We keep hearing the same thing from roofers, gutter fitters and sheet-metal repair people. They set a few dozen blind rivets a day and want a decent hand rivet gun for it that works one-handed, because the other hand is holding the sheet. I'd like us to make one, about 50,000 a year. It's a middle-priced tool: cost matters, but it mustn't feel throwaway.

It has to set ISO 15977 aluminium rivets of 2.4, 3.2, 4.0 and 4.8 mm. Their mandrels are 1.5, 1.9, 2.3 and 2.8 mm thick, and the biggest breaks at about 4 kN. That one shouldn't need more than 400 N from the hand. Each full squeeze should pull at least 4.5 mm of mandrel on every size, so a rivet is done in a few squeezes. The tool should open again by itself, and the spent mandrel must come out without tools. People rivet in awkward places: 12 mm from a tall wall to the rivet's centre, and at the bottom of a channel 25 mm wide and 25 mm deep. I'd want it to last for 50,000 of the biggest rivets.

It lives in a tool bag and gets used outdoors with dirty, oily hands. Keep it under 300 mm long and 600 g. It should stay shut in the bag, and whatever you need to change rivet size has to travel on the tool, because loose bits get lost. We have our own machining, presswork and assembly, and regular suppliers for castings, forgings, plastic and rubber mouldings, sintered parts, springs and wire, heat treatment, plating, painting and standard hardware.

The designer's answer:

## What 4 kN and one hand ask for

The hardest case is the 4.8 mm rivet: 4 kN on the mandrel from at most 400 N at the grip, so at least 10:1 before friction. Each squeeze must also deliver 4.5 mm of real pull, after the jaws have closed on the mandrel. Force wants a short arm on the jaws' side of the pivot, and travel wants a long one.

The wall 12 mm from the rivet limits everything above the nose axis. The channel calls for a slim nose at least 25 mm long.

## Pivot below the nose, handles square to it

I choose a plier: a fixed body with nose and handle, and one lever behind it. The pivot sits 10.8 mm below the nose axis. Putting it the same distance above would need a boss reaching 10.8 + 6.75 = 17.5 mm over the axis, and the wall allows 12. With the pivot below, the head ends 10.5 mm above the axis.

The hand works 190 mm from the pivot, in a tool 255 mm long. Using the full 300 mm would move the hand out to about 235 mm and lower the force, but at the same swing the hand would travel 114 mm instead of 92. The opened handles are already wide.

## Choosing the fork arm

The lever's upper end is a fork that pulls the chuck directly, with no link. Its arm is 13 mm and the lever swings 28 degrees, so the chuck moves 13 × sin 28° = 6.1 mm, and 6.4 mm to the closed stop. The hand force without friction is 4000 × 13 / 190 = 274 N. With greased sliding faces I estimate 300 to 345 N, and up to 390 N with poorer grease.

A 10 mm arm would move the chuck only 4.7 mm, too little once the jaws' idle travel is taken off. A 16 mm arm needs 337 N before friction and up to about 425 N with it.

The fork's pulling face has a radius of 12 mm and its return face 6 mm, about one centre. Together they measure 18 mm at every angle, in a recess of 18.3 mm. The pulling faces touch the chuck's collar on two lines of 2.5 mm. That gives a contact pressure of √(800 × 115,000 / (π × 12)), about 1,560 MPa, so both sides are hardened steel.

## Jaws that open themselves

Two toothed jaws lie in a 24 degree cone in the jaw case. A hollow pusher with a wedge, backed by a spring, keeps them forward. The spring starts at about 20 N: 14.35 mm of compression at 1.42 N/mm.

When the lever opens, the case moves forward until its face meets the floor of the nose bore. The jaws meet the nosepiece's conical tip first and stay behind, and tip and wedge spread them.

One nosepiece length for all sizes would be simpler. But a tip long enough to part the jaws to 3.2 mm would cost the 1.5 mm mandrel about 4.8 mm of idle travel. So each nosepiece parts the jaws just to its own bore. The bores are 3.2, 2.6, 2.2 and 1.7 mm, and the lengths under the head 13.6, 12.2, 11.2 and 10.1 mm. The largest size then loses 1.1 mm, and 0.15 mm to the fork's play, and pulls 5.1 mm before anything yields under load.

The spent mandrel leaves rearward through the pusher's 3.5 mm bore, the spring and the hollow retaining screw.

## A cast body and a pressed lever

The body combines a nose, a hollow head, four threads and a handle. Pressed steel shells would need separate threaded pieces for nose and seats. At 50,000 a year a die pays, so the body is die-cast A380 aluminium, powder coated. It parts on its middle plane, with slides at back and front. The head is 28.5 mm thick with side walls of about 4 mm, and bosses bring them to 6 mm at the pivot. The handle is an I-section 17 mm thick with a 4 mm web.

The lever is a channel of 2.5 mm C45 strip, blanked, formed, hardened and painted. A solid forging of the same outline would fill a hollow of about 14 × (6.5 × 120 + 10 × 80) = 22,000 mm³, adding some 170 g and taking the tool past 600 g. The hollow also gives the opening spring's long leg its place.

## The small hard parts

The jaw case is turned from 42CrMo4, milled, hardened and ground in its cone. It is 15.3 mm across in a 15.5 mm bore, and a flat on it slides on the pivot pin, which supports its rear. The jaws are metal injection moulded with their teeth, then case-hardened and ground on the back. Pusher, pivot pin and retaining screw start as headed blanks, which suits their round steps. The nosepieces are turned steel, case-hardened and nickel plated.

The E-clip (DIN 6799, size 5) and the slotted spring pin (ISO 8752, 4 × 28) are bought. The jaw spring and the 2.2 mm opening spring are coiled from spring wire.

## Nothing loose in the bag

Three spare nosepieces screw into seats along the front of the body. The wrench has a ring for their hexagons and a blade for the retaining screw, and sits in a pocket in the lever's grip. Both grips are moulded NBR, which resists oil, and are stretched over barbs or notches. Their flared guards stop the hand from sliding up. The wrench pocket meets the body grip when the mandrel snaps, and makes a soft closed stop.

A stainless wire loop hinged in the body grip swings over the lever's end. The opening spring gives about 1.5 N·m at the lever with the handles shut, which holds the loop taut with about 7 N. Folded forward, the loop meets a heel under the body grip's end after 135 degrees, and stands 31 mm behind the working face. The heel is 20 mm wide, as one of 14 mm would end barely outside the wires, and its rubber would let them slip past. Against a plain grip end it would fold on to 152 degrees, only 24 mm behind the face, and could touch the rim of the 25 mm channel.

## Order of assembly

Push the body grip on, lay the opening spring in the head and press the spring pin through its coil. Load the case with jaws, pusher and spring, and close it with the retaining screw. Fit the lever's grip, hook the fork into the greased case, and slide both into the head from the back with the lever in its open position; it winds the spring on the way. Then fit pivot pin and clip, the four nosepieces, the wrench and the latch.

## Check against the brief

- **Four rivet sizes:** met; every bore is 0.2 to 0.4 mm over its mandrel.
- **One-handed:** missed for small hands, which can't close the grips from full opening. The buyer has to choose between reach and stroke, as set out below; the model has the full swing.
- **400 N at 4 kN:** to be tested. The estimate is 300 to 390 N greased. Dry, it would pass 500 N, so the tool depends on its grease, and its instructions must set a regreasing interval.
- **4.5 mm per squeeze:** not shown under load. The worst size has 5.1 mm unloaded, but teeth that bite 0.1 mm deep cost 0.1 / tan 12° = 0.5 mm, and the handles flex. Measure it at 4 kN; if it falls short, the fork's arm must grow.
- **Wall at 12 mm:** met, with 10.5 mm.
- **Channel 25 × 25 mm:** met. The nose is 20 mm across, and the spare nosepieces, the first thing to touch, stand 29 mm behind the working face. Folded fully forward, the latch stands 31 mm behind it.
- **Opens by itself:** to be tested. The spring leaves about 0.6 N·m at full opening, against an estimated 0.5 for jaw spring and lever weight. If friction eats the difference, the spring must be wound tighter.
- **Spent mandrel out without tools:** met; the narrowest passage behind the jaws is 3.5 mm for a 2.8 mm mandrel.
- **50,000 of the largest rivets:** to be tested. The fork's neck limits life, at an estimated 70,000, and collar and spring leave no room to widen it. Fatigue scatters more than that margin, so the lever needs a stronger steel or a shot-peened neck.
- **Under 300 mm and 600 g:** met, with 255 mm and about 520 g.
- **Stays shut:** to be tested. The loop is taut with 7 N, but a squeeze in the bag slackens it, and its rubber lug creeps. If it slips off, the grip's notch must be deeper.
- **Carries its own parts:** met, with three nosepieces in the seats, one in the nose and the wrench in the grip.
- **Outdoors, dirty, oily hands:** the grips resist oil; rust and grit are to be tested. The blackened parts must be kept greased or oiled, and the NBR must be an ozone-resistant grade.
- **Middle price:** not costed; to be worked out before release.

Three points need a closer look. Fully open, the grips span about 145 mm at mid grip, more than a small hand closes on; less swing would cost stroke. Such a user can take part strokes, as the jaws bite again each time, but must still close the grips from nearly full opening for each new rivet, as only there do the jaws let its mandrel in. Before release, the buyer must decide whether the tool may leave out small hands, or should open less and pull under 4.5 mm a squeeze. The casting between head and handle reaches an estimated 150 MPa at 400 N, close to its yield of about 160, so two-handed squeezing can leave a slight set; it must be thickened there. And 4.8 mm steel rivets, at about 6 kN, lie outside the rating and would crack the fork's neck after an estimated one or two thousand; the body must carry a warning against them, which isn't in the model yet.

design.py (build123d, millimetres) builds the pieces and their assembly, and ends with product, the parts list, where each made piece names the folder of its shop programs. Its other words: bodies: what moves as one, the first standing still; joins: how the copies of a body hold; joints: a tree, each at 0 in the pose drawn; after: joints that move first; holds_by: the pair that keeps a setting, or hand, or load; stops: copies that meet at the end of a range; loops: pins that close a linkage; followers: pushed along until they touch; springs: their two ends; order: each copy with the way it comes from, and how far; show: about six seconds of the product at work; stands: false if it is held, hung or bolted down; comes_out: pulls right out; along: threaded on before the wire is fixed; yearly: how many are made in a year; spec: the ratings, loads, sizes and flows of such a product.

FILE: design.py
"""The nose points to -x along y = 0, and the handles to -y. The pivot stands at x = 0; in the pieces, z = 0 is the middle plane.
A corner of an outline is (x, y) or (x, y, radius)."""

from functools import cache
from math import cos, hypot, radians, sin, tan

from build123d import *


# Mechanism; fork, pivot pin, guide flat, nose bore and the jaws' backs are greased
PIVOT, PIVOT_D = (0, -10.8), 6
SWING, SQUEEZE = 28, 1.45  # degrees that the lever opens, and shuts past its latched place
FORK_ARM, PULL_R, RETURN_R, FORK_PLAY = 13, 12, 6, 0.3  # the fork's two faces are arcs about one centre
FORK = (PIVOT[0], PIVOT[1] + FORK_ARM)
STROKE = FORK_ARM * sin(radians(SWING))

# Body
DRAFT = 1.5
HEAD_TOP = 10.5
HEAD_T, HANDLE_T, WEB_T = 28.5, 17, 4
HANDLE_DRAW = 3  # the handle tapers along this slant, so that its grip leaves a straight core
HANDLE = [(-14.5, -34, 100), (1.8, -145, 100), (-1.7, -228, 2), (3.3, -228, 2), (11.6, -180, 150), (16.3, -103, 40), (15.4, -76, 80)]
BODY_OUTLINE = [(-20.4, HEAD_TOP, 2), (-20.4, -1.5, 3), (-17.8, -5.5, 3), *HANDLE, (23.3, -20, 130), (21.5, HEAD_TOP, 2)]
FLUTE, FLUTE_DRAFT = [(-5, -70), (5.2, -146, 2.3), (10.8, -146, 2.3), (13, -103, 40), (11.8, -70)], 13
TAIL_FLUTE, TAIL_DRAFT = [(5.6, -138), (1, -216, 1.2), (3.6, -216, 1.2), (8.3, -180, 100), (10.3, -138)], 4
RAMP_AT, RAMP_SLANT, RAMP_SLOPE, RAMP_R = (4, -77), 14.5, 41, 2
NOSE_TIP, NOSE_ROOT, NOSE_CONE, NOSE_D, NOSE_TIP_D = -45, -15, 10, 20, 14
BORE_D, BORE_PILOT, BORE_FLOOR = 15.5, 15.2, -35.5
POCKET = [(-14.2, 8), (-14.2, -5), (-4.2, -76), (-4.2, -95), (45, -95), (45, 9)]
POCKET_W, POCKET_END, END_DRAFT, END_WALL = 20.5, -78, 3, 4  # the pocket's end ties the head's walls together where they slope to the handle
NECK_CORE = [(17, -83.5, 11, 5.6), (-1, -83, 6, 3.2)]  # a cored slot behind that end keeps the walls even: (x, y, length, width) at mouth and floor
BOSS_D, BOSS_H = 13.5, 2
BOSS_Z = HEAD_T / 2 + BOSS_H
SPRING_PIN, SPRING_PIN_D, SPRING_PIN_L, SPRING_PIN_TIGHT = (-5.5, -28.5), 4, 28, 0.04  # ISO 8752; 4.4 to 4.6 across when free, drawn as fitted
SEAT_D, SEAT_PITCH, SEAT_STEP = 12.5, 16.3, 2.5
SEATS = [(-15.6 + k * SEAT_STEP, -38.2 - k * SEAT_PITCH) for k in range(3)]
SEAT_DEPTH, SEAT_INNER_D = 8, 8  # bosses inside the pocket lengthen the seats' threads
BARBS, BARB_H, BARB_L = (-188, -196, -204), 0.7, 6  # on both handles, to keep the grips on

# Nosepieces
HEX, HEX_H, HEX_CHAMFER = 10, 5.5, 1.4
NOSEPIECES = {4.8: 3.2, 4.0: 2.6, 3.2: 2.2, 2.4: 1.7}  # ISO 15977 rivet size: bore
THREAD_D, THREAD_PITCH, THREAD_END, RELIEF_D, RELIEF_L, THREAD_MOUTH = 7, 0.75, 8, 5.9, 1.4, 7.6  # M7 x 0.75
TIP_D, TIP_LAND = 4.8, 0.2  # the tip is a cone of 90 degrees

# Pivot pin
PIN_D, PIN_HEAD_D, PIN_HEAD_H = PIVOT_D - 0.05, 6.7, 1.5  # the sunk head is a little wide, to give a shoulder
PIN_SEAT_D, PIN_SINK, PIN_END, PIN_PLAY = 7, 1.2, 2.5, 0.6
CLIP_D, CLIP_OUT, CLIP_T, CLIP_GROOVE = 5, 11, 0.7, 0.75  # E-clip DIN 6799 size 5, on the far side
PIN_GRIP = 2 * BOSS_Z - PIN_SINK + PIN_PLAY
PIN_L = PIN_GRIP + PIN_END

# Lever
LEVER_T, LEVER_W, LEVER_R, LEVER_HOLE, LEVER_END = 2.5, 19, 7, 6.1, -235
LEVER_BACK = [(19, 20), (19, -56.5, 80), (43.7, -103.5, 36), (43.7, -250)]
LEVER_EDGE = [(5.4, -24.4, 8), (6, -52, 70), (30.8, -104, 36), (34.6, -146, 100), (35.4, LEVER_END, 3)]
LEVER_EYE, LEVER_TOP, LEVER_TOP_SLOPE = [(-3, -2.8), (-9, -9, 5), (-9, -15.2, 7)], -6.4, SWING + 5
FORK_TOP, FORK_TOP_SLOPE, FORK_CORNER, NECK_R = 6.2, 9, 1.2, 5.5

# Chuck, along its own axis from the case's front face
CASE_D, CASE_L, CASE_BORE, CASE_MOUTH, CONE = BORE_D - 0.2, 49.2, 10, 5.8, 12
CASE_X, SLOPE = BORE_FLOOR + STROKE, tan(radians(CONE))
COLLAR_D, GUIDE_FLATS = 19.6, -2 * PIVOT[1] - PIVOT_D - 0.2  # one flat slides on the pivot pin, which guides the case's rear
RIM_D, RIM_L = 17, 1.2  # ahead of the recesses, for the fork's return face
ROOT_R, LAND, RAKE_R = 1, 7.5, 2  # the pulling shoulders: root radius, straight width, and radius of the corners that clear the fork's neck
FLATS = LEVER_W - 2 * LEVER_T - 2 * ROOT_R
RECESS, SHOULDER = FORK[0] - RETURN_R - FORK_PLAY / 2 - CASE_X, FORK[0] + PULL_R + FORK_PLAY / 2 - CASE_X
JAW_L, JAW_R, JAW_OUT, JAW_SHUT, JAW_PLAY, WEDGE = 13, 3.9, 2.2, 1.1, 0.01, 30
BITE_R, JAW_LIP, TOOTH_PITCH, TOOTH_H, TEETH = 1.6, 2.1, 0.7, 0.3, 12  # the lip is the countersink's rim, from the axis
RIDGE = JAW_L - JAW_OUT - JAW_R * tan(radians(WEDGE))
JAW_TRAVEL = (NOSEPIECES[4.8] - JAW_SHUT) / 2 / SLOPE
PUSHER_NOSE, PUSHER_HEAD, PUSHER_TAIL = (8, 4), (CASE_BORE - 0.25, 9), (6, 26)  # (diameter, where it ends)
PASSAGE = 3.5
SCREW_D, SCREW_PITCH, SCREW_L = 11, 1, 4.5  # M11 x 1; a short plug, which carries only the jaw spring; its thread ends inside the collar
SCREW_MOUTH, SCREW_SINK = 11.8, 60  # the case's countersink clears the plain shank under the screw's head
SCREW_HEAD_D, SCREW_HEAD_H, SCREW_BORE, SLOT_W, SLOT_H = 13, 2, 4.5, 1.2, 1.2
JAW_SPRING_WIRE, JAW_SPRING_D, JAW_SPRING_COILS, JAW_SPRING_FREE = 1, 9, 14, 41.5
JAW_SPRING_AT = RIDGE + PUSHER_HEAD[1]
JAW_SPRING_L = CASE_L - SCREW_L - JAW_SPRING_AT

# Opening spring; its coil bears on the spring pin, and its legs' angles run from -y toward +x
WIRE, COIL_R, COIL_PITCH, COIL_TURNS, COIL_Z = 2.2, 6, 2.22, 5, 8.5
BODY_LEG, BODY_LEG_ANGLE, LEVER_LEG, LEVER_LEG_ANGLE = 20, 4.9, 50, 23.6
WOUND = 64  # degrees tighter than free, with the handles latched
COIL = (SPRING_PIN[0] + COIL_R - (WIRE + SPRING_PIN_D) / 2 - 0.02, SPRING_PIN[1])
COIL_ANGLE = 360 * COIL_TURNS + 180 + BODY_LEG_ANGLE - LEVER_LEG_ANGLE

# Grips; a row is (y at the inner edge, inner x, outer x), and slants down toward the outer edge
GRIP_T = 23
BODY_SQUEEZE, LEVER_SQUEEZE, WRENCH_SQUEEZE = 0.3, 0.5, 0.4  # the rubber's stretch: a side on the handles, in all on the wrench
GRIP_SLANT, CREST_SLANT, END_SLANT = 17, 5, 26
BODY_SLEEVE = [(-101.5, 20.2, -6), (-120, 20.8, -3.6), (-139, 21.2, -1.6), (-158, 20.4, -1.3), (-177, 18.3, -3.1), (-196, 14.2, -5.8), (-215, 9.4, -8.7), (-233, 4.8, -9.5)]
LEVER_SLEEVE = [(-106.3, 29.3, 46), (-125, 30.8, 48.7), (-144, 32.2, 51.2), (-163, 32.6, 50.6), (-182, 32.8, 49.7), (-201, 33, 49.2), (-220, 33.2, 48.8), (-238.3, 33.6, 47.7)]
BODY_GUARD = [(-102.5, 18.5, -6.5), (-134.5, 19, -15.3), (-148, 16, -2.2), (-157, 15.5, 0)]  # top, crest, knee, foot
LEVER_GUARD = [(-107.4, 31, 50.5), (-138, 33, 64.5), (-151, 35.5, 52), (-160, 36, 49.2)]
BODY_ROUND, LEVER_ROUND = 6, 9
GROOVES, GROOVE_FIRST, GROOVE_PITCH, GROOVE_W, GROOVE_DEPTH, GUARD_WEB = 3, 4.5, 7, 1.8, 2.2, 5
LUG, LUG_T = [(6.5, -213), (9.3, -223, 15), (14.3, -229.5, 4), (14.3, -236.2, 3), (-5.5, -236.2)], 6
LATCH_STOP, LATCH_STOP_T = [(4.7, -235.2, 1), (-2.3, -242.2, 2), (-7.5, -238.5, 2), (-6.5, -234.5), (2.5, -230.5)], 20  # a heel under the grip's end, which keeps the folded latch behind a channel's rim
HOLDER, HOLDER_T = [(32, -107.2), (22.8, -105, 3), (24.7, -144, 1.2), (34, -143)], 14

# Latch
LATCH_AT, LATCH_WIRE, LATCH_HOLE = (9.5, -231.5), 1.8, 1.6  # the rubber grips the wire, so the latch stays where it is put
LATCH_L, LATCH_NARROW, LATCH_WIDE, LATCH_JOG, LATCH_R, LATCH_BOW = 39.3, 5.6, GRIP_T / 2 + 1.1, (11, 20), 3.6, 10.3
BEAD_AT, BEAD_R, BEAD_L = (47.3, -234.4), 1.6, 7  # on the lever grip's back, behind the latch's notch
LATCH_FOLDED, LATCH_WEDGED = -135, 14  # degrees at which it meets the body grip and the lever grip

# Wrench; its ring is flat
WRENCH_AT, WRENCH_T, WRENCH_SHANK, WRENCH_CRANK, WRENCH_ANGLE, WRENCH_R, WRENCH_NECK = (26, -93), 2, 50, 10.5, 18, 6, 10
WRENCH_W, WRENCH_RING, WRENCH_HEX = 8, 17, HEX + 0.2
BLADE_T, BLADE_L = 0.8, 7  # its screwdriver tip


def outline(corners):
    """A face through the corners, rounded at those that have a radius."""
    with BuildSketch() as face:
        Polygon(*[c[:2] for c in corners], align=None)
        for x, y, radius in (c for c in corners if len(c) > 2):
            fillet(face.vertices().sort_by_distance((x, y))[0], radius)
    return face.face() if face.face().normal_at().Z > 0 else -face.face()


def turned(profile):
    """A solid about z from its (radius, z) profile."""
    with BuildPart() as part:
        with BuildSketch(Plane.XZ):
            add(outline(profile))
        revolve()
    return part.part


def ramp(inset=0):
    """The slope from the head's side down to the handle."""
    plane = Plane(Location((*RAMP_AT, HEAD_T / 2), (0, 0, -RAMP_SLANT)) * Rot(90 - RAMP_SLOPE, 0, 0))
    return plane.offset(-inset)


def flute(corners, draft):
    """A hollow in the handle's side, down to its web."""
    with BuildPart() as hollow:
        extrude(outline(corners), (HANDLE_T - WEB_T) / 2, taper=draft)
        fillet(hollow.edges().group_by(Axis.Z)[-1], 0.6)
        mirror(about=Plane.XY.offset(HANDLE_T / 4), mode=Mode.REPLACE)
    return hollow.part


def barb(start, end, y, run, way=1):
    """A saw tooth on the edge from start to end, standing that way along x: steep at y, and running out over run."""
    x = start[0] + (end[0] - start[0]) * (y - start[1]) / (end[1] - start[1])
    tooth = [(-2, 0), (BARB_H, 0), (BARB_H, run / 8), (-1.2, run), (-2, run)]
    return outline([(x + way * out, y + along) for out, along in tooth[::way]])


@cache
def body_form():
    """The outside of the casting."""
    with BuildPart() as step:
        add([flute(FLUTE, FLUTE_DRAFT), flute(TAIL_FLUTE, TAIL_DRAFT)])
        with Locations((0, -160, HANDLE_T / 2 + 5)):
            Box(80, 200, 10)
        split(bisect_by=ramp())
    with BuildPart() as body:
        extrude(outline(BODY_OUTLINE), HEAD_T / 2, taper=DRAFT)
        fillet(body.edges().group_by(Axis.Z)[-1], 1.2)
        add(step.part, mode=Mode.SUBTRACT)
        fillet(rim(body, ramp()).filter_by(lambda e: abs(e.center().Z - HANDLE_T / 2) < 0.01), RAMP_R)
        with BuildSketch(Plane.XY.offset(HEAD_T / 2)):
            with Locations(PIVOT):
                Circle(BOSS_D / 2)
        extrude(amount=BOSS_H, taper=10)
        fillet(body.edges().group_by(Axis.Z)[-1], 0.6)
        for y in BARBS:
            for edge, way in ((HANDLE[1:3], -1), (HANDLE[3:5], 1)):
                extrude(barb(*edge, y, -BARB_L, way), HANDLE_T / 2 + BARB_H, taper=DRAFT)
        mirror(about=Plane.XY)
        with BuildSketch():
            add(outline([(NOSE_TIP, 0), (NOSE_TIP, NOSE_TIP_D / 2, 1), (NOSE_TIP + NOSE_CONE, NOSE_D / 2, 2), (NOSE_ROOT, NOSE_D / 2), (NOSE_ROOT, 0)]))
        revolve(axis=Axis.X)
        for x, y in SEATS:
            with BuildSketch(Plane.YZ.offset(x)):
                with Locations((y, 0)):
                    Circle(SEAT_D / 2)
            extrude(amount=4)
        root = body.edges().filter_by(lambda e: all(abs(hypot(p.Y, p.Z) - NOSE_D / 2) < 0.01 and p.X > NOSE_TIP / 2 for p in e.positions([0, 0.5, 1])))
        fillet(root, 0.6)
    return body.part


@cache
def body_pocket():
    # The room for lever and chuck, open to the back, with a boss behind each seat
    side = Plane((0, 0, POCKET_W / 2)).rotated((0, -DRAFT, 0))
    with BuildPart() as pocket:
        extrude(outline(POCKET), HEAD_T)
        split(bisect_by=side, keep=Keep.BOTTOM)
        split(bisect_by=ramp(END_WALL), keep=Keep.BOTTOM)
        split(bisect_by=Plane(Location((RAMP_AT[0], POCKET_END), -END_DRAFT) * Rot(X=90)), keep=Keep.BOTTOM)
        mirror(about=Plane.XY)
        fillet(pocket.edges() - pocket.faces().sort_by(Axis.X)[-1].edges(), 1)
        for x, y in SEATS:
            with Locations(Location((x + SEAT_DEPTH, y, 0), (0, -90, 0))):
                Cone(SEAT_INNER_D / 2, SEAT_D / 2, 4.5, align=(Align.CENTER, Align.CENTER, Align.MIN), mode=Mode.SUBTRACT)
        fillet(pocket.faces().filter_by(GeomType.CONE).edges().filter_by(GeomType.ELLIPSE), 0.8)
        for x, y, length, width in NECK_CORE:
            with BuildSketch(Plane.YZ.offset(x)):
                with Locations((y, 0)):
                    SlotOverall(length, width, 90)
        loft()
        fillet(pocket.edges(Select.LAST).group_by(Axis.X)[0], 1)
    return pocket.part


def make_body():
    with BuildPart() as body:
        add(body_form())
        add(body_pocket(), mode=Mode.SUBTRACT)
        for d, x in ((BORE_PILOT, BORE_FLOOR), (BORE_D, BORE_FLOOR + 0.5)):  # drilled, then reamed
            with BuildSketch(Plane.YZ.offset(x)):
                Circle(d / 2)
            extrude(amount=-x, mode=Mode.SUBTRACT)
        for x, y in [(NOSE_TIP, 0), *SEATS]:
            with Locations(Location((x, y, 0), (0, -90, 0))):
                CounterSinkHole(THREAD_D / 2, THREAD_MOUTH / 2, BORE_FLOOR - NOSE_TIP + 1, 90)
        with Locations((*PIVOT, BOSS_Z)):
            CounterBoreHole(PIVOT_D / 2, PIN_SEAT_D / 2, PIN_SINK)
        with Locations((*SPRING_PIN, BOSS_Z)):
            Hole(SPRING_PIN_D / 2)
    return body.part


def channel(inset=0, back=LEVER_BACK):
    """All that lies between the lever's sides and back, so far inside its skin."""
    with BuildPart() as form:
        with BuildSketch():
            add(outline([*back, (-20, back[-1][1]), (-20, back[0][1])]))
            offset(amount=-inset)
        extrude(amount=LEVER_W / 2 - inset, both=True)
        corners = form.edges().filter_by(lambda e: abs(e.center().Z) > 1 and e.center().X > 0 and LEVER_END < e.center().Y < HEAD_TOP)
        fillet(corners, LEVER_R - inset)
    return form.part


@cache
def lever_side():
    """The flanges' outline: the fork with its pulling and its return face, a neck that clears the collar, the eye and the long edge."""
    with BuildSketch() as side:
        with Locations(FORK):
            Circle(PULL_R)
            Rectangle(2 * PULL_R, 3 * PULL_R, align=(Align.MIN, Align.CENTER), mode=Mode.INTERSECT)
            Circle(RETURN_R)
        with Locations((FORK[0], FORK_TOP)):
            Rectangle(3 * PULL_R, PULL_R, -FORK_TOP_SLOPE, (Align.CENTER, Align.MIN), Mode.SUBTRACT)
        fillet([v for v in side.vertices() if v.Y > FORK[1] + 1], FORK_CORNER)
        add(outline([*LEVER_EYE, *LEVER_EDGE, (60, LEVER_END), (60, LEVER_TOP - 60 * tan(radians(LEVER_TOP_SLOPE))), (0, LEVER_TOP), FORK]))
        for neck in (LEVER_EYE[0], (PULL_R / 2, LEVER_TOP)):
            fillet(side.vertices().sort_by_distance(neck)[0], NECK_R)
    return side.face()


def make_lever():
    with BuildPart() as lever:
        add(channel())
        add(channel(LEVER_T), mode=Mode.SUBTRACT)
        extrude(lever_side(), LEVER_W, both=True, mode=Mode.INTERSECT)
        with Locations((*PIVOT, LEVER_W)):
            Hole(LEVER_HOLE / 2)
        for y in BARBS:  # notches that the grip swells into
            extrude(barb(*LEVER_EDGE[-2:], y, BARB_L), LEVER_W, both=True, mode=Mode.SUBTRACT)
    return lever.part


def make_pivot_pin():
    r, head, end = PIN_D / 2, PIN_HEAD_D / 2, -PIN_L
    return turned([(0, PIN_HEAD_H), (head - 0.7, PIN_HEAD_H), (head, PIN_HEAD_H - 0.7), (head, 0), (r, 0),
                   (r, -PIN_GRIP), (CLIP_D / 2, -PIN_GRIP), (CLIP_D / 2, -PIN_GRIP - CLIP_GROOVE), (r, -PIN_GRIP - CLIP_GROOVE),
                   (r, end + 0.5), (r - 0.5, end), (0, end)])


def make_clip():
    # DIN 6799 size 5
    with BuildPart() as clip:
        with BuildSketch():
            Circle(CLIP_OUT / 2)
            Circle(CLIP_D / 2, mode=Mode.SUBTRACT)
            Rectangle(CLIP_OUT, 0.8 * CLIP_D, align=(Align.MIN, Align.CENTER), mode=Mode.SUBTRACT)
        extrude(amount=CLIP_T)
    return clip.part


def make_spring_pin():
    """ISO 8752, slotted; it springs against the walls of its hole."""
    with BuildPart() as pin:
        with BuildSketch():
            Circle((SPRING_PIN_D + SPRING_PIN_TIGHT) / 2)
            Circle(SPRING_PIN_D / 2 - 0.8, mode=Mode.SUBTRACT)
            Rectangle(SPRING_PIN_D, 0.5, align=(Align.MIN, Align.CENTER), mode=Mode.SUBTRACT)
        extrude(amount=SPRING_PIN_L / 2, both=True)
    return pin.part


def nosepiece_length(size):
    """From under the head to the tip: so long that the open lever parts the jaws just to the nosepiece's bore."""
    spread = (NOSEPIECES[size] - JAW_SHUT) / 2
    jaw_front = BORE_FLOOR - NOSE_TIP - JAW_OUT + spread / SLOPE
    return jaw_front + JAW_LIP + spread - NOSEPIECES[size] / 2 - TIP_LAND


def nosepiece_profile(size):
    """(radius, z) from the face to the tip; the head's underside is z = 0."""
    r, root, corner = THREAD_D / 2, RELIEF_D / 2, HEX / 2 / cos(radians(30))
    neck, land, length = TIP_D / 2, NOSEPIECES[size] / 2 + TIP_LAND, nosepiece_length(size)
    return [(4, -HEX_H), (corner, HEX_CHAMFER - HEX_H), (corner, -0.3), (corner - 0.3, 0), (root, 0), (root, RELIEF_L - r + root), (r, RELIEF_L),
            (r, THREAD_END - r + root), (root, THREAD_END), (neck + 0.4, THREAD_END), (neck, THREAD_END + 0.4), (neck, length - neck + land), (land, length)]


def make_nosepiece(size):
    bore, length = NOSEPIECES[size], nosepiece_length(size)
    with BuildPart() as nosepiece:
        add(turned([(bore / 2, -HEX_H), *nosepiece_profile(size), (bore / 2, length)]))
        with BuildSketch():
            RegularPolygon(HEX / 2, 6, major_radius=False)
        extrude(amount=length, both=True, mode=Mode.INTERSECT)
    return nosepiece.part


def case_profile():
    """(radius, z) of the case's outside, front to rear, and of its bore and cone, rear to front."""
    r, collar, bore, mouth = CASE_D / 2, COLLAR_D / 2, CASE_BORE / 2, SCREW_MOUTH / 2
    rim = [(r, RECESS - RIM_L), (RIM_D / 2, RECESS - RIM_L / 2), (RIM_D / 2, RECESS + ROOT_R), (collar, RECESS + ROOT_R + collar - RIM_D / 2)]
    outside = [(r - 0.8, 0), (r, 0.8), *rim, (collar, CASE_L - 0.4), (collar - 0.4, CASE_L)]
    inside = [(mouth, CASE_L), (bore, CASE_L - (mouth - bore) / tan(radians(SCREW_SINK / 2))), (bore, (CASE_BORE - CASE_MOUTH) / 2 / SLOPE), (CASE_MOUTH / 2, 0)]
    return outside, inside


def make_jaw_case():
    # A tube with a cone for the jaws, two guide flats, and two recesses for the fork, which also keeps it from turning
    outside, inside = case_profile()
    side = [(RECESS, COLLAR_D), (SHOULDER + COLLAR_D - LAND / 2, COLLAR_D), (SHOULDER, LAND / 2, RAKE_R)]
    with BuildPart() as recess:
        with BuildSketch(Plane((-FLATS / 2, 0, 0), x_dir=(0, 0, 1), z_dir=(-1, 0, 0))):
            add(outline(side + [(z, -y, *r) for z, y, *r in reversed(side)]))
        extrude(amount=COLLAR_D / 2)
        fillet(recess.edges().group_by(Axis.X)[-1], ROOT_R)
        mirror(about=Plane.YZ)
    with BuildPart() as case:
        add(turned(outside + inside))
        Box(2 * COLLAR_D, GUIDE_FLATS, 2 * CASE_L, mode=Mode.INTERSECT)
        add(recess.part, mode=Mode.SUBTRACT)
        with Locations((0, 0, CASE_L)):
            Hole(SCREW_D / 2, SCREW_L + 0.5)
    return case.part


def jaw_rear():
    """The sloping face that the pusher's wedge bears on."""
    return Plane((0, 0, RIDGE)).rotated((WEDGE, 0, 0))

def jaw_cone(stock=0):
    """(radius, z) at both ends of the jaw's back."""
    front = CASE_MOUTH / 2 - JAW_OUT * SLOPE - JAW_PLAY + stock
    return [(front, -JAW_OUT), (JAW_R, (JAW_R - front) / SLOPE - JAW_OUT)]


def jaw_blank(stock=0):
    """Half a cone on +y, placed as in the case."""
    with BuildPart() as blank:
        add(turned([(0, -JAW_OUT), *jaw_cone(stock), (JAW_R, JAW_L), (0, JAW_L)]))
        split(bisect_by=Plane.ZX.offset(JAW_PLAY))
        split(bisect_by=jaw_rear(), keep=Keep.BOTTOM)
        split(bisect_by=Plane((0, jaw_cone()[0][0] - 0.08, -JAW_OUT), z_dir=(0, 1, -SLOPE)), keep=Keep.BOTTOM)  # a flat, so that it can't rock
    return blank.part

def make_jaw(stock=0):
    # A countersink takes the nosepiece's tip, and the groove has sharp saw teeth that lean the way it pulls
    depth, root = JAW_LIP - JAW_SHUT / 2, BITE_R + TOOTH_H
    saw = [(r, depth - JAW_OUT + (k + f) * TOOTH_PITCH) for k in range(TEETH) for r, f in ((BITE_R, 0), (root, 0.2))]
    with BuildPart() as jaw:
        add(jaw_blank(stock))
        with Locations((0, JAW_SHUT / 2 - BITE_R, 0)):
            add(turned([(0, -JAW_OUT), (BITE_R + depth, -JAW_OUT), *saw, (root, JAW_L), (0, JAW_L)]), mode=Mode.SUBTRACT)
    return jaw.part


def pusher_profile():
    """(radius, z) from the wedge to the tail's end."""
    (nose, a), (head, b), (tail, c) = [(d / 2, z) for d, z in (PUSHER_NOSE, PUSHER_HEAD, PUSHER_TAIL)]
    return [(nose, 0), (nose, a - 0.9), (head, a), (head, b), (tail + 0.4, b), (tail, b + 0.4), (tail, c - 0.5), (tail - 0.5, c)]


def make_pusher():
    # A hollow plunger whose wedge spreads the jaws
    with BuildPart() as pusher:
        add(turned([(PASSAGE / 2, 0), *pusher_profile(), (PASSAGE / 2, PUSHER_TAIL[1])]))
        for side in (1, -1):
            split(bisect_by=Plane.XY.rotated((side * WEDGE, 0, 0)))
    return pusher.part


def make_jaw_spring():
    with BuildPart() as spring:
        with BuildSketch():
            Circle(JAW_SPRING_D / 2)
            Circle(JAW_SPRING_D / 2 - JAW_SPRING_WIRE, mode=Mode.SUBTRACT)
        extrude(amount=JAW_SPRING_L)
    return spring.part


def make_retaining_screw():
    # Backs the jaw spring and lets spent mandrels out
    r, head, bore, top = SCREW_D / 2, SCREW_HEAD_D / 2, SCREW_BORE / 2, SCREW_HEAD_H
    with BuildPart() as screw:
        add(turned([(bore, -SCREW_L), (r - 0.6, -SCREW_L), (r, 0.6 - SCREW_L), (r, 0), (head, 0), (head, top - 0.5), (head - 0.5, top), (bore, top)]))
        with Locations((0, 0, SCREW_HEAD_H)):
            Box(SCREW_HEAD_D + 1, SLOT_W, 2 * SLOT_H, mode=Mode.SUBTRACT)
    return screw.part


def spring_legs():
    """Root and tip of the body's leg, then of the lever's leg, about the coil's axis."""
    a, b = (Vector(0, -1).rotate(Axis.Z, angle) for angle in (BODY_LEG_ANGLE, LEVER_LEG_ANGLE))
    first = a.rotate(Axis.Z, -90) * COIL_R
    last = b.rotate(Axis.Z, 90) * COIL_R - Vector(0, 0, COIL_PITCH * COIL_ANGLE / 360)
    return (first, first + a * BODY_LEG), (last, last + b * LEVER_LEG)


def make_opening_spring():
    legs = spring_legs()
    with BuildPart() as spring:
        with BuildSketch(Plane.XY.offset(WIRE / 2)):
            Circle(COIL_R + WIRE / 2)
            Circle(COIL_R - WIRE / 2, mode=Mode.SUBTRACT)
        extrude(amount=legs[1][0].Z - WIRE)
        for root, tip in legs:
            with BuildSketch(Plane(root, z_dir=tip - root)):
                Circle(WIRE / 2 - 0.01)
            extrude(amount=(tip - root).length)
    return spring.part


def across(row, slant):
    """The upright plane through a row: x runs from the inner edge to the outer, y is up."""
    y, inner, outer = row
    way = Vector(cos(radians(slant)) * (1 if outer > inner else -1), -sin(radians(slant)))
    return Plane((inner, y), x_dir=way, z_dir=way.cross(Vector(0, 0, 1)))


def grip_section(row, slant, inner, outer, lean=0):
    """The upper half of a section; inner and outer are (height, radius) of its corners."""
    width, draft = abs(row[2] - row[1]) / cos(radians(slant)), tan(radians(DRAFT))
    return across(row, slant) * Rot(X=lean) * outline([(0, 0), (width, 0), (width - outer[0] * draft, *outer), (inner[0] * draft, *inner)])


def rim(builder, plane):
    """The edges in that plane, without those on the parting."""
    return builder.edges().filter_by(lambda e: abs(plane.to_local_coords(e @ 0.5).Z) < 0.01 and (e @ 0.5).Z > 0.1)


def grip_half(sleeve, guard, outer_r):
    """The upper half of a grip's outside: a sleeve with a round end, and a flared, grooved guard."""
    h, way, last = GRIP_T / 2, (1 if guard[0][2] > guard[0][1] else -1), len(sleeve) - 1
    mouth = across(sleeve[0], GRIP_SLANT)
    with BuildPart() as flare:
        loft([grip_section(guard[0], GRIP_SLANT, (h - 0.6, 2), (h + 1.6, outer_r + 0.5), 2 * way),
              grip_section(guard[1], CREST_SLANT, (h - 0.5, 2), (h + 6, outer_r + 3)),
              grip_section(guard[2], CREST_SLANT, (h - 3.5, 2), (h - 1, outer_r - 2)),
              grip_section(guard[3], CREST_SLANT, (h - 4, 2), (h - 2, outer_r - 2))], ruled=True)
        for row, radius in ((guard[1], 3), (guard[2], 8)):
            fillet(rim(flare, across(row, CREST_SLANT)), radius)
        for k in range(GROOVES):
            with BuildSketch(Plane(mouth.origin + mouth.z_dir * way * (GROOVE_FIRST + k * GROOVE_PITCH), x_dir=mouth.x_dir).offset(-1)):
                Rectangle(100, GROOVE_W)
            extrude(amount=2 * h, taper=-2, mode=Mode.SUBTRACT)
    with BuildPart() as grip:
        loft([grip_section(row, END_SLANT if k == last else GRIP_SLANT, (h, 1.5 + 2.7 * k / last), (h, outer_r)) for k, row in enumerate(sleeve)])
        fillet(rim(grip, mouth), 1)
        fillet(rim(grip, across(sleeve[-1], END_SLANT)), 3.8)
        for rib in flare.solids():
            flanks = rib.faces().filter_by(lambda f: abs(f.normal_at().dot(mouth.z_dir)) > 0.99)
            add(rib.fillet(0.8, [e for e in flanks.edges() if (e @ 0.5).Z > 0.1]))
        # A web on the parting ties the ribs together
        top, crest = [(outer - way * GROOVE_DEPTH, y - abs(outer - inner) * tan(radians(slant)) - drop)
                      for (y, inner, outer), slant, drop in zip(guard, (GRIP_SLANT, CREST_SLANT), (1.5, 0))]
        extrude(outline([top, crest, (guard[2][1], crest[1]), (guard[2][1], top[1])]), GUARD_WEB / 2, taper=DRAFT)
    return grip.part


@cache
def body_grip_form():
    with BuildPart() as grip:
        add(grip_half(BODY_SLEEVE, BODY_GUARD, BODY_ROUND))
        extrude(outline(LUG), LUG_T / 2, taper=3)
        extrude(outline(LATCH_STOP), LATCH_STOP_T / 2, taper=DRAFT)
        mirror(about=Plane.XY)
        with Locations((*LATCH_AT, LUG_T)):
            Hole(LATCH_HOLE / 2)
    return grip.part


@cache
def body_grip_core():
    # The grip's hollow, a little smaller than the handle
    with BuildPart() as core:
        with BuildSketch():
            add(Pos(0, -BODY_SQUEEZE) * outline([HANDLE[0][:2], *HANDLE[1:-1], HANDLE[-1][:2]]))
            offset(amount=-BODY_SQUEEZE)
        extrude(amount=HANDLE_T / 2 - BODY_SQUEEZE, taper=DRAFT)
        mirror(about=Plane.XY)
    return core.part


def make_body_grip():
    with BuildPart() as grip:
        add(body_grip_form())
        add(body_grip_core(), mode=Mode.SUBTRACT)
    return grip.part


@cache
def lever_grip_form():
    with BuildPart() as holder:
        extrude(outline(HOLDER), HOLDER_T / 2, taper=DRAFT)
        fillet(holder.edges().group_by(Axis.Z)[-1], 0.8)
    bead = turned([(0, -BEAD_L / 2), (BEAD_R, -BEAD_L / 2, 1.2), (BEAD_R, BEAD_L / 2, 1.2), (0, BEAD_L / 2)])
    with BuildPart() as grip:
        add(grip_half(LEVER_SLEEVE, LEVER_GUARD, LEVER_ROUND))
        add(holder.part)
        mirror(about=Plane.XY)
        with Locations(BEAD_AT):
            add(bead)
        with Locations((LATCH_AT[0] + LATCH_L + 0.6, LATCH_AT[1], 0)):  # the latch's notch
            Cylinder(LATCH_WIRE / 2 + 0.6, GRIP_T, mode=Mode.SUBTRACT)
    return grip.part


@cache
def lever_grip_core():
    # The hollows for lever and wrench, each a little smaller than what it holds
    with BuildPart() as core:
        add(channel(LEVER_SQUEEZE, [(LEVER_BACK[-1][0], LEVER_BACK[0][1]), LEVER_BACK[-1]]))
        extrude(Pos(LEVER_SQUEEZE, 0) * lever_side(), LEVER_W, both=True, mode=Mode.INTERSECT)
        with BuildSketch(Plane.XZ.offset(-HOLDER[2][1] + 1)):
            with Locations((WRENCH_AT[0] + WRENCH_T / 2, 0)):
                Rectangle(WRENCH_T - WRENCH_SQUEEZE, WRENCH_W + 0.2)
        extrude(amount=-WRENCH_SHANK)
    return core.part


def make_lever_grip():
    with BuildPart() as grip:
        add(lever_grip_form())
        add(lever_grip_core(), mode=Mode.SUBTRACT)
    return grip.part


def latch_path():
    """The wire's centre line, in the plane XY, with the hinge along y."""
    half = [(0, 0.2), (0, LATCH_NARROW, LATCH_R), (LATCH_JOG[0], LATCH_NARROW, LATCH_R), (LATCH_JOG[1], LATCH_WIDE, LATCH_R), (LATCH_L, LATCH_WIDE, LATCH_BOW)]
    corners = half + [(x, -y, *r) for x, y, *r in reversed(half)]
    return FilletPolyline(*[c[:2] for c in corners], radius=[c[2] for c in corners[1:-1]])


def make_latch():
    path = latch_path()
    with BuildPart() as latch:
        with BuildSketch(Plane(path @ 0, z_dir=path % 0)):
            Circle(LATCH_WIRE / 2)
        sweep(path=path)
    return latch.part


def wrench_line():
    """The middle of the strip, seen on edge, in the plane (y, z): shank, crank, and on through the ring."""
    angle, tangent = radians(WRENCH_ANGLE), (WRENCH_R + WRENCH_T / 2) * tan(radians(WRENCH_ANGLE / 2))
    knee, crank = WRENCH_SHANK + tangent, WRENCH_CRANK + 2 * tangent
    y, z = knee + crank * cos(angle), WRENCH_T / 2 + crank * sin(angle)
    return [(0, WRENCH_T / 2), (knee, WRENCH_T / 2), (y, z), (y + tangent + WRENCH_NECK, z)]


def wrench_outline(ring_y):
    """Shank and ring, seen flat; the shank's end fits the retaining screw's slot."""
    with BuildSketch() as flat:
        Rectangle(WRENCH_W, ring_y, align=(Align.CENTER, Align.MIN))
        with Locations((0, ring_y)):
            Circle(WRENCH_RING / 2)
        fillet(flat.vertices().filter_by(lambda v: 0 < v.Y < ring_y - 1), 2)
        with Locations((0, ring_y)):
            RegularPolygon(WRENCH_HEX / 2, 6, major_radius=False, rotation=30, mode=Mode.SUBTRACT)
    return flat.face()


def make_wrench():
    *line, (ring_y, z) = wrench_line()
    with BuildPart() as wrench:
        with BuildSketch(Plane.YZ):
            with BuildLine():
                FilletPolyline(*line, (ring_y + WRENCH_RING, z), radius=WRENCH_R + WRENCH_T / 2)
            trace(line_width=WRENCH_T)
        extrude(amount=WRENCH_RING, both=True)
        extrude(wrench_outline(ring_y), WRENCH_RING, both=True, mode=Mode.INTERSECT)
        chamfer(wrench.faces().sort_by(Axis.Y)[0].edges().filter_by(Axis.X), (WRENCH_T - BLADE_T) / 2, BLADE_L, reference=wrench.faces().sort_by(Axis.Y)[0])
    return wrench.part


MID = PIN_L - BOSS_Z + PIN_SINK


def along_nose(x, y=0, turn=0):
    """The place of a piece whose own z runs along the nose, rearward."""
    return Location((x, y, MID), (0, 90, turn))


if __name__ == "__main__":
    flat, jaw = Location((0, 0, MID)), make_jaw()
    assembly = Compound(children=[
        flat * make_body(),  # Body-1
        flat * make_lever(),  # Lever-1
        flat * make_body_grip(),  # Body grip-1
        flat * make_lever_grip(),  # Lever grip-1
        Location((*PIVOT, PIN_L)) * make_pivot_pin(),  # Pivot pin-1
        Location((*PIVOT, PIN_END - CLIP_T - 0.02)) * make_clip(),  # E-clip-1
        Location((*SPRING_PIN, MID), (0, 0, 60)) * make_spring_pin(),  # Spring pin-1
        Location((*COIL, MID + COIL_Z)) * make_opening_spring(),  # Opening spring-1
        along_nose(CASE_X) * make_jaw_case(),  # Jaw case-1
        *[along_nose(CASE_X, turn=turn) * jaw for turn in (0, 180)],  # Jaw
        along_nose(CASE_X + RIDGE) * make_pusher(),  # Pusher-1
        along_nose(CASE_X + JAW_SPRING_AT) * make_jaw_spring(),  # Jaw spring-1
        along_nose(CASE_X + CASE_L) * make_retaining_screw(),  # Retaining screw-1
        along_nose(NOSE_TIP) * make_nosepiece(4.8),  # Nosepiece 48-1
        along_nose(*SEATS[0]) * make_nosepiece(4.0),  # Nosepiece 40-1
        along_nose(*SEATS[1], 30) * make_nosepiece(3.2),  # Nosepiece 32-1
        along_nose(*SEATS[2]) * make_nosepiece(2.4),  # Nosepiece 24-1
        Location((*LATCH_AT, MID), (90, 0, 0)) * make_latch(),  # Latch-1
        Location(Plane((*WRENCH_AT, MID), x_dir=(0, 0, -1), z_dir=(1, 0, 0))) * Rot(Z=180) * make_wrench(),  # Wrench-1
    ])

UP, BACK = [0, 0, 1], [1, 0, 0]
NOSEPIECE_NAMES = [f"Nosepiece {size * 10:.0f}" for size in NOSEPIECES]
LEG_TIPS = [list(tip + Vector(*COIL, MID + COIL_Z)) for _, tip in spring_legs()]


def thread(male, d, pitch, start, end):
    return {"male": male, "d": d, "pitch": pitch, "from": start, "to": end}


product = {
    "name": "Hand blind riveter",
    "yearly": 50000,
    "pieces": {
        "Body": {"folder": "body", "material": "aluminium A380", "finish": "#c0302c paint",
                 "threads": [thread(False, THREAD_D, THREAD_PITCH, [NOSE_TIP, 0, 0], [BORE_FLOOR, 0, 0]),
                             *[thread(False, THREAD_D, THREAD_PITCH, [x, y, 0], [x + SEAT_DEPTH, y, 0]) for x, y in SEATS]]},
        "Lever": {"folder": "lever", "material": "steel C45", "finish": "#2e2f31 paint"},
        "Body grip": {"folder": "body_grip", "material": "rubber NBR", "finish": "#2f3134 rubber"},
        "Lever grip": {"folder": "lever_grip", "material": "rubber NBR", "finish": "#2f3134 rubber"},
        "Pivot pin": {"folder": "pivot_pin", "material": "alloy steel 42CrMo4", "finish": "zinc steel"},
        "E-clip": {"bought": "DIN6799 5"},
        "Spring pin": {"bought": "slotted spring pin ISO 8752 4 x 28", "material": "spring steel", "finish": "blackened steel", "grams": 1.7},
        "Opening spring": {"folder": "opening_spring", "material": "spring steel", "finish": "blackened steel"},
        "Jaw case": {"folder": "jaw_case", "material": "alloy steel 42CrMo4", "finish": "blackened steel",
                     "threads": [thread(False, SCREW_D, SCREW_PITCH, [0, 0, CASE_L], [0, 0, CASE_L - SCREW_L - 0.5])]},
        "Jaw": {"folder": "jaw", "material": "case-hardening steel 16MnCr5", "finish": "blackened steel"},
        "Pusher": {"folder": "pusher", "material": "case-hardening steel 16MnCr5", "finish": "blackened steel"},
        "Jaw spring": {"folder": "jaw_spring", "material": "spring steel", "finish": "blackened steel"},
        "Retaining screw": {"folder": "retaining_screw", "material": "cold-heading steel C10C", "finish": "zinc steel",
                            "threads": [thread(True, SCREW_D, SCREW_PITCH, [0, 0, -SCREW_PITCH], [0, 0, -SCREW_L])]},
        **{name: {"folder": name.lower().replace(" ", "_"), "material": "case-hardening steel 16MnCr5", "finish": "nickel",
                  "threads": [thread(True, THREAD_D, THREAD_PITCH, [0, 0, RELIEF_L], [0, 0, THREAD_END])]} for name in NOSEPIECE_NAMES},
        "Latch": {"folder": "latch", "material": "stainless spring steel 301", "finish": "stainless steel"},
        "Wrench": {"folder": "wrench", "material": "steel C45", "finish": "zinc steel"},
    },
    "bodies": {
        "frame": ["Body-1"],
        "lever": ["Lever-1", "Lever grip-1"],
        "case": ["Jaw case-1", "Retaining screw-1", "Jaw spring-1"],
        "first jaw": ["Jaw-1"],
        "second jaw": ["Jaw-2"],
        "pusher": ["Pusher-1"],
        "latch": ["Latch-1"],
        "wrench": ["Wrench-1"],
    },
    "joins": [["Body grip-1", "Body-1", "press"], ["Lever grip-1", "Lever-1", "press"], ["Spring pin-1", "Body-1", "press"]],
    "joints": [
        {"name": "latch", "type": "hinge", "on": "frame", "moves": "latch", "at": [*LATCH_AT, MID], "axis": UP, "range": [LATCH_FOLDED, LATCH_WEDGED], "holds_by": ["Latch-1", "Lever grip-1"]},
        {"name": "lever", "type": "hinge", "on": "frame", "moves": "lever", "at": [*PIVOT, MID], "axis": UP, "range": [-SQUEEZE, SWING], "after": {"latch": LATCH_FOLDED}},
        {"name": "case", "type": "slide", "on": "frame", "moves": "case", "at": [CASE_X, 0, MID], "axis": BACK, "range": [-STROKE, FORK_ARM * sin(radians(SQUEEZE))]},
        *[{"name": name, "type": "slide", "on": "case", "moves": name, "at": [CASE_X, 0, MID],
           "axis": [cos(radians(CONE)), side * sin(radians(CONE)), 0], "range": [0, JAW_TRAVEL / cos(radians(CONE))]}
          for name, side in (("first jaw", 1), ("second jaw", -1))],
        {"name": "pusher", "type": "slide", "on": "case", "moves": "pusher", "at": [CASE_X + RIDGE, 0, MID], "axis": BACK,
         "range": [0, JAW_TRAVEL * (1 - SLOPE * tan(radians(WEDGE)))]},
        {"name": "wrench", "type": "slide", "on": "lever", "moves": "wrench", "at": [*WRENCH_AT, MID], "axis": [0, -1, 0], "range": [0, 150],
         "comes_out": True, "holds_by": ["Wrench-1", "Lever grip-1"], "after": {"latch": LATCH_FOLDED, "lever": SWING}},
    ],
    "loops": [{"between": ["case", "lever"], "type": "slot", "at": [*FORK, MID], "axis": UP, "along": [0, 1, 0]}],
    "followers": [
        {"joint": "first jaw", "between": ["Jaw-1", "Nosepiece 48-1"], "toward": -1},
        {"joint": "second jaw", "between": ["Jaw-2", "Nosepiece 48-1"], "toward": -1},
        {"joint": "pusher", "between": ["Pusher-1", "Jaw-1"], "toward": -1},
    ],
    "stops": [
        {"joint": "lever", "at": SWING, "between": ["Jaw case-1", "Body-1"]},  # the play in the recesses adds about a degree
        {"joint": "lever", "at": -SQUEEZE, "between": ["Lever grip-1", "Body grip-1"]},
        {"joint": "latch", "at": LATCH_FOLDED, "between": ["Latch-1", "Body grip-1"]},
        {"joint": "latch", "at": LATCH_WEDGED, "between": ["Latch-1", "Lever grip-1"]},
    ],
    "springs": [
        {"copy": "Jaw spring-1", "from": ["pusher", [CASE_X + JAW_SPRING_AT, 0, MID]], "to": ["case", [CASE_X + CASE_L - SCREW_L, 0, MID]]},
        # The long leg slides along the lever's back, and isn't fast to it
        {"copy": "Opening spring-1", "from": ["frame", LEG_TIPS[0]], "to": ["lever", LEG_TIPS[1]]},
    ],
    "order": [  # the retaining screw and the nosepieces are screwed in, not pushed
        {"put": ["Body-1"]},
        {"put": ["Body grip-1"], "from": [-tan(radians(HANDLE_DRAW)), -1, 0], "travel": 130},
        {"put": ["Opening spring-1"], "from": BACK, "travel": 40},  # it goes in free; its long leg then lies below the chuck's way, and the opened lever's back winds it
        {"put": ["Spring pin-1"], "from": UP, "travel": 30},
        {"group": "lever and chuck", "steps": [
            {"put": ["Jaw case-1"]},
            {"group": "jaws", "steps": [{"put": ["Jaw-1"]}, {"put": ["Jaw-2"], "from": [0, -1, 0], "travel": 10}]},
            {"put": ["@jaws"], "from": BACK, "travel": 55},
            {"put": ["Pusher-1"], "from": BACK, "travel": 45},
            {"put": ["Jaw spring-1"], "from": BACK, "travel": 40},
            {"put": ["Retaining screw-1"], "from": BACK, "travel": 10},
            {"group": "gripped lever", "steps": [{"put": ["Lever-1"]}, {"put": ["Lever grip-1"], "from": [0, -1, 0], "travel": 135}]},
            {"put": ["@gripped lever"], "from": [0, -1, 0], "travel": 20},
        ]},
        {"put": ["@lever and chuck"], "from": BACK, "travel": 65},
        {"put": ["Pivot pin-1"], "from": UP, "travel": 35},
        {"put": ["E-clip-1"], "from": [-1, 0, 0], "travel": 10},
        {"put": [f"{name}-1" for name in NOSEPIECE_NAMES], "from": [-1, 0, 0], "travel": 16},
        {"put": ["Wrench-1"], "from": [0, -1, 0], "travel": 52},
        {"put": ["Latch-1"], "from": [0, -1, 0], "travel": 20},  # its ends are spread, and spring into the lug from both sides
    ],

    "show": [
        {"move": {"lever": -SQUEEZE}, "seconds": 0.3},
        {"move": {"latch": LATCH_FOLDED}, "seconds": 0.8},
        {"move": {"lever": SWING}, "seconds": 1},
        {"move": {"lever": 0}, "seconds": 1.2},
        {"move": {"lever": SWING}, "seconds": 0.8},
        {"move": {"lever": -SQUEEZE}, "seconds": 1.2},
        {"move": {"latch": 0}, "seconds": 0.8},
        {"move": {"lever": 0}, "seconds": 0.2},
    ],
    "stands": False,
    "spec": {
        "size": [None, 255, None],
        "grams": 520,
        "work": [{"drive": "lever", "by": "hand", "out": "case", "travel": STROKE, "newtons": 4000}],
        "loads": [{"on": "Lever grip-1", "newtons": 400, "way": [-1, 0, 0], "at": [LEVER_SLEEVE[5][2], LEVER_SLEEVE[5][0], MID]}],
    },
}
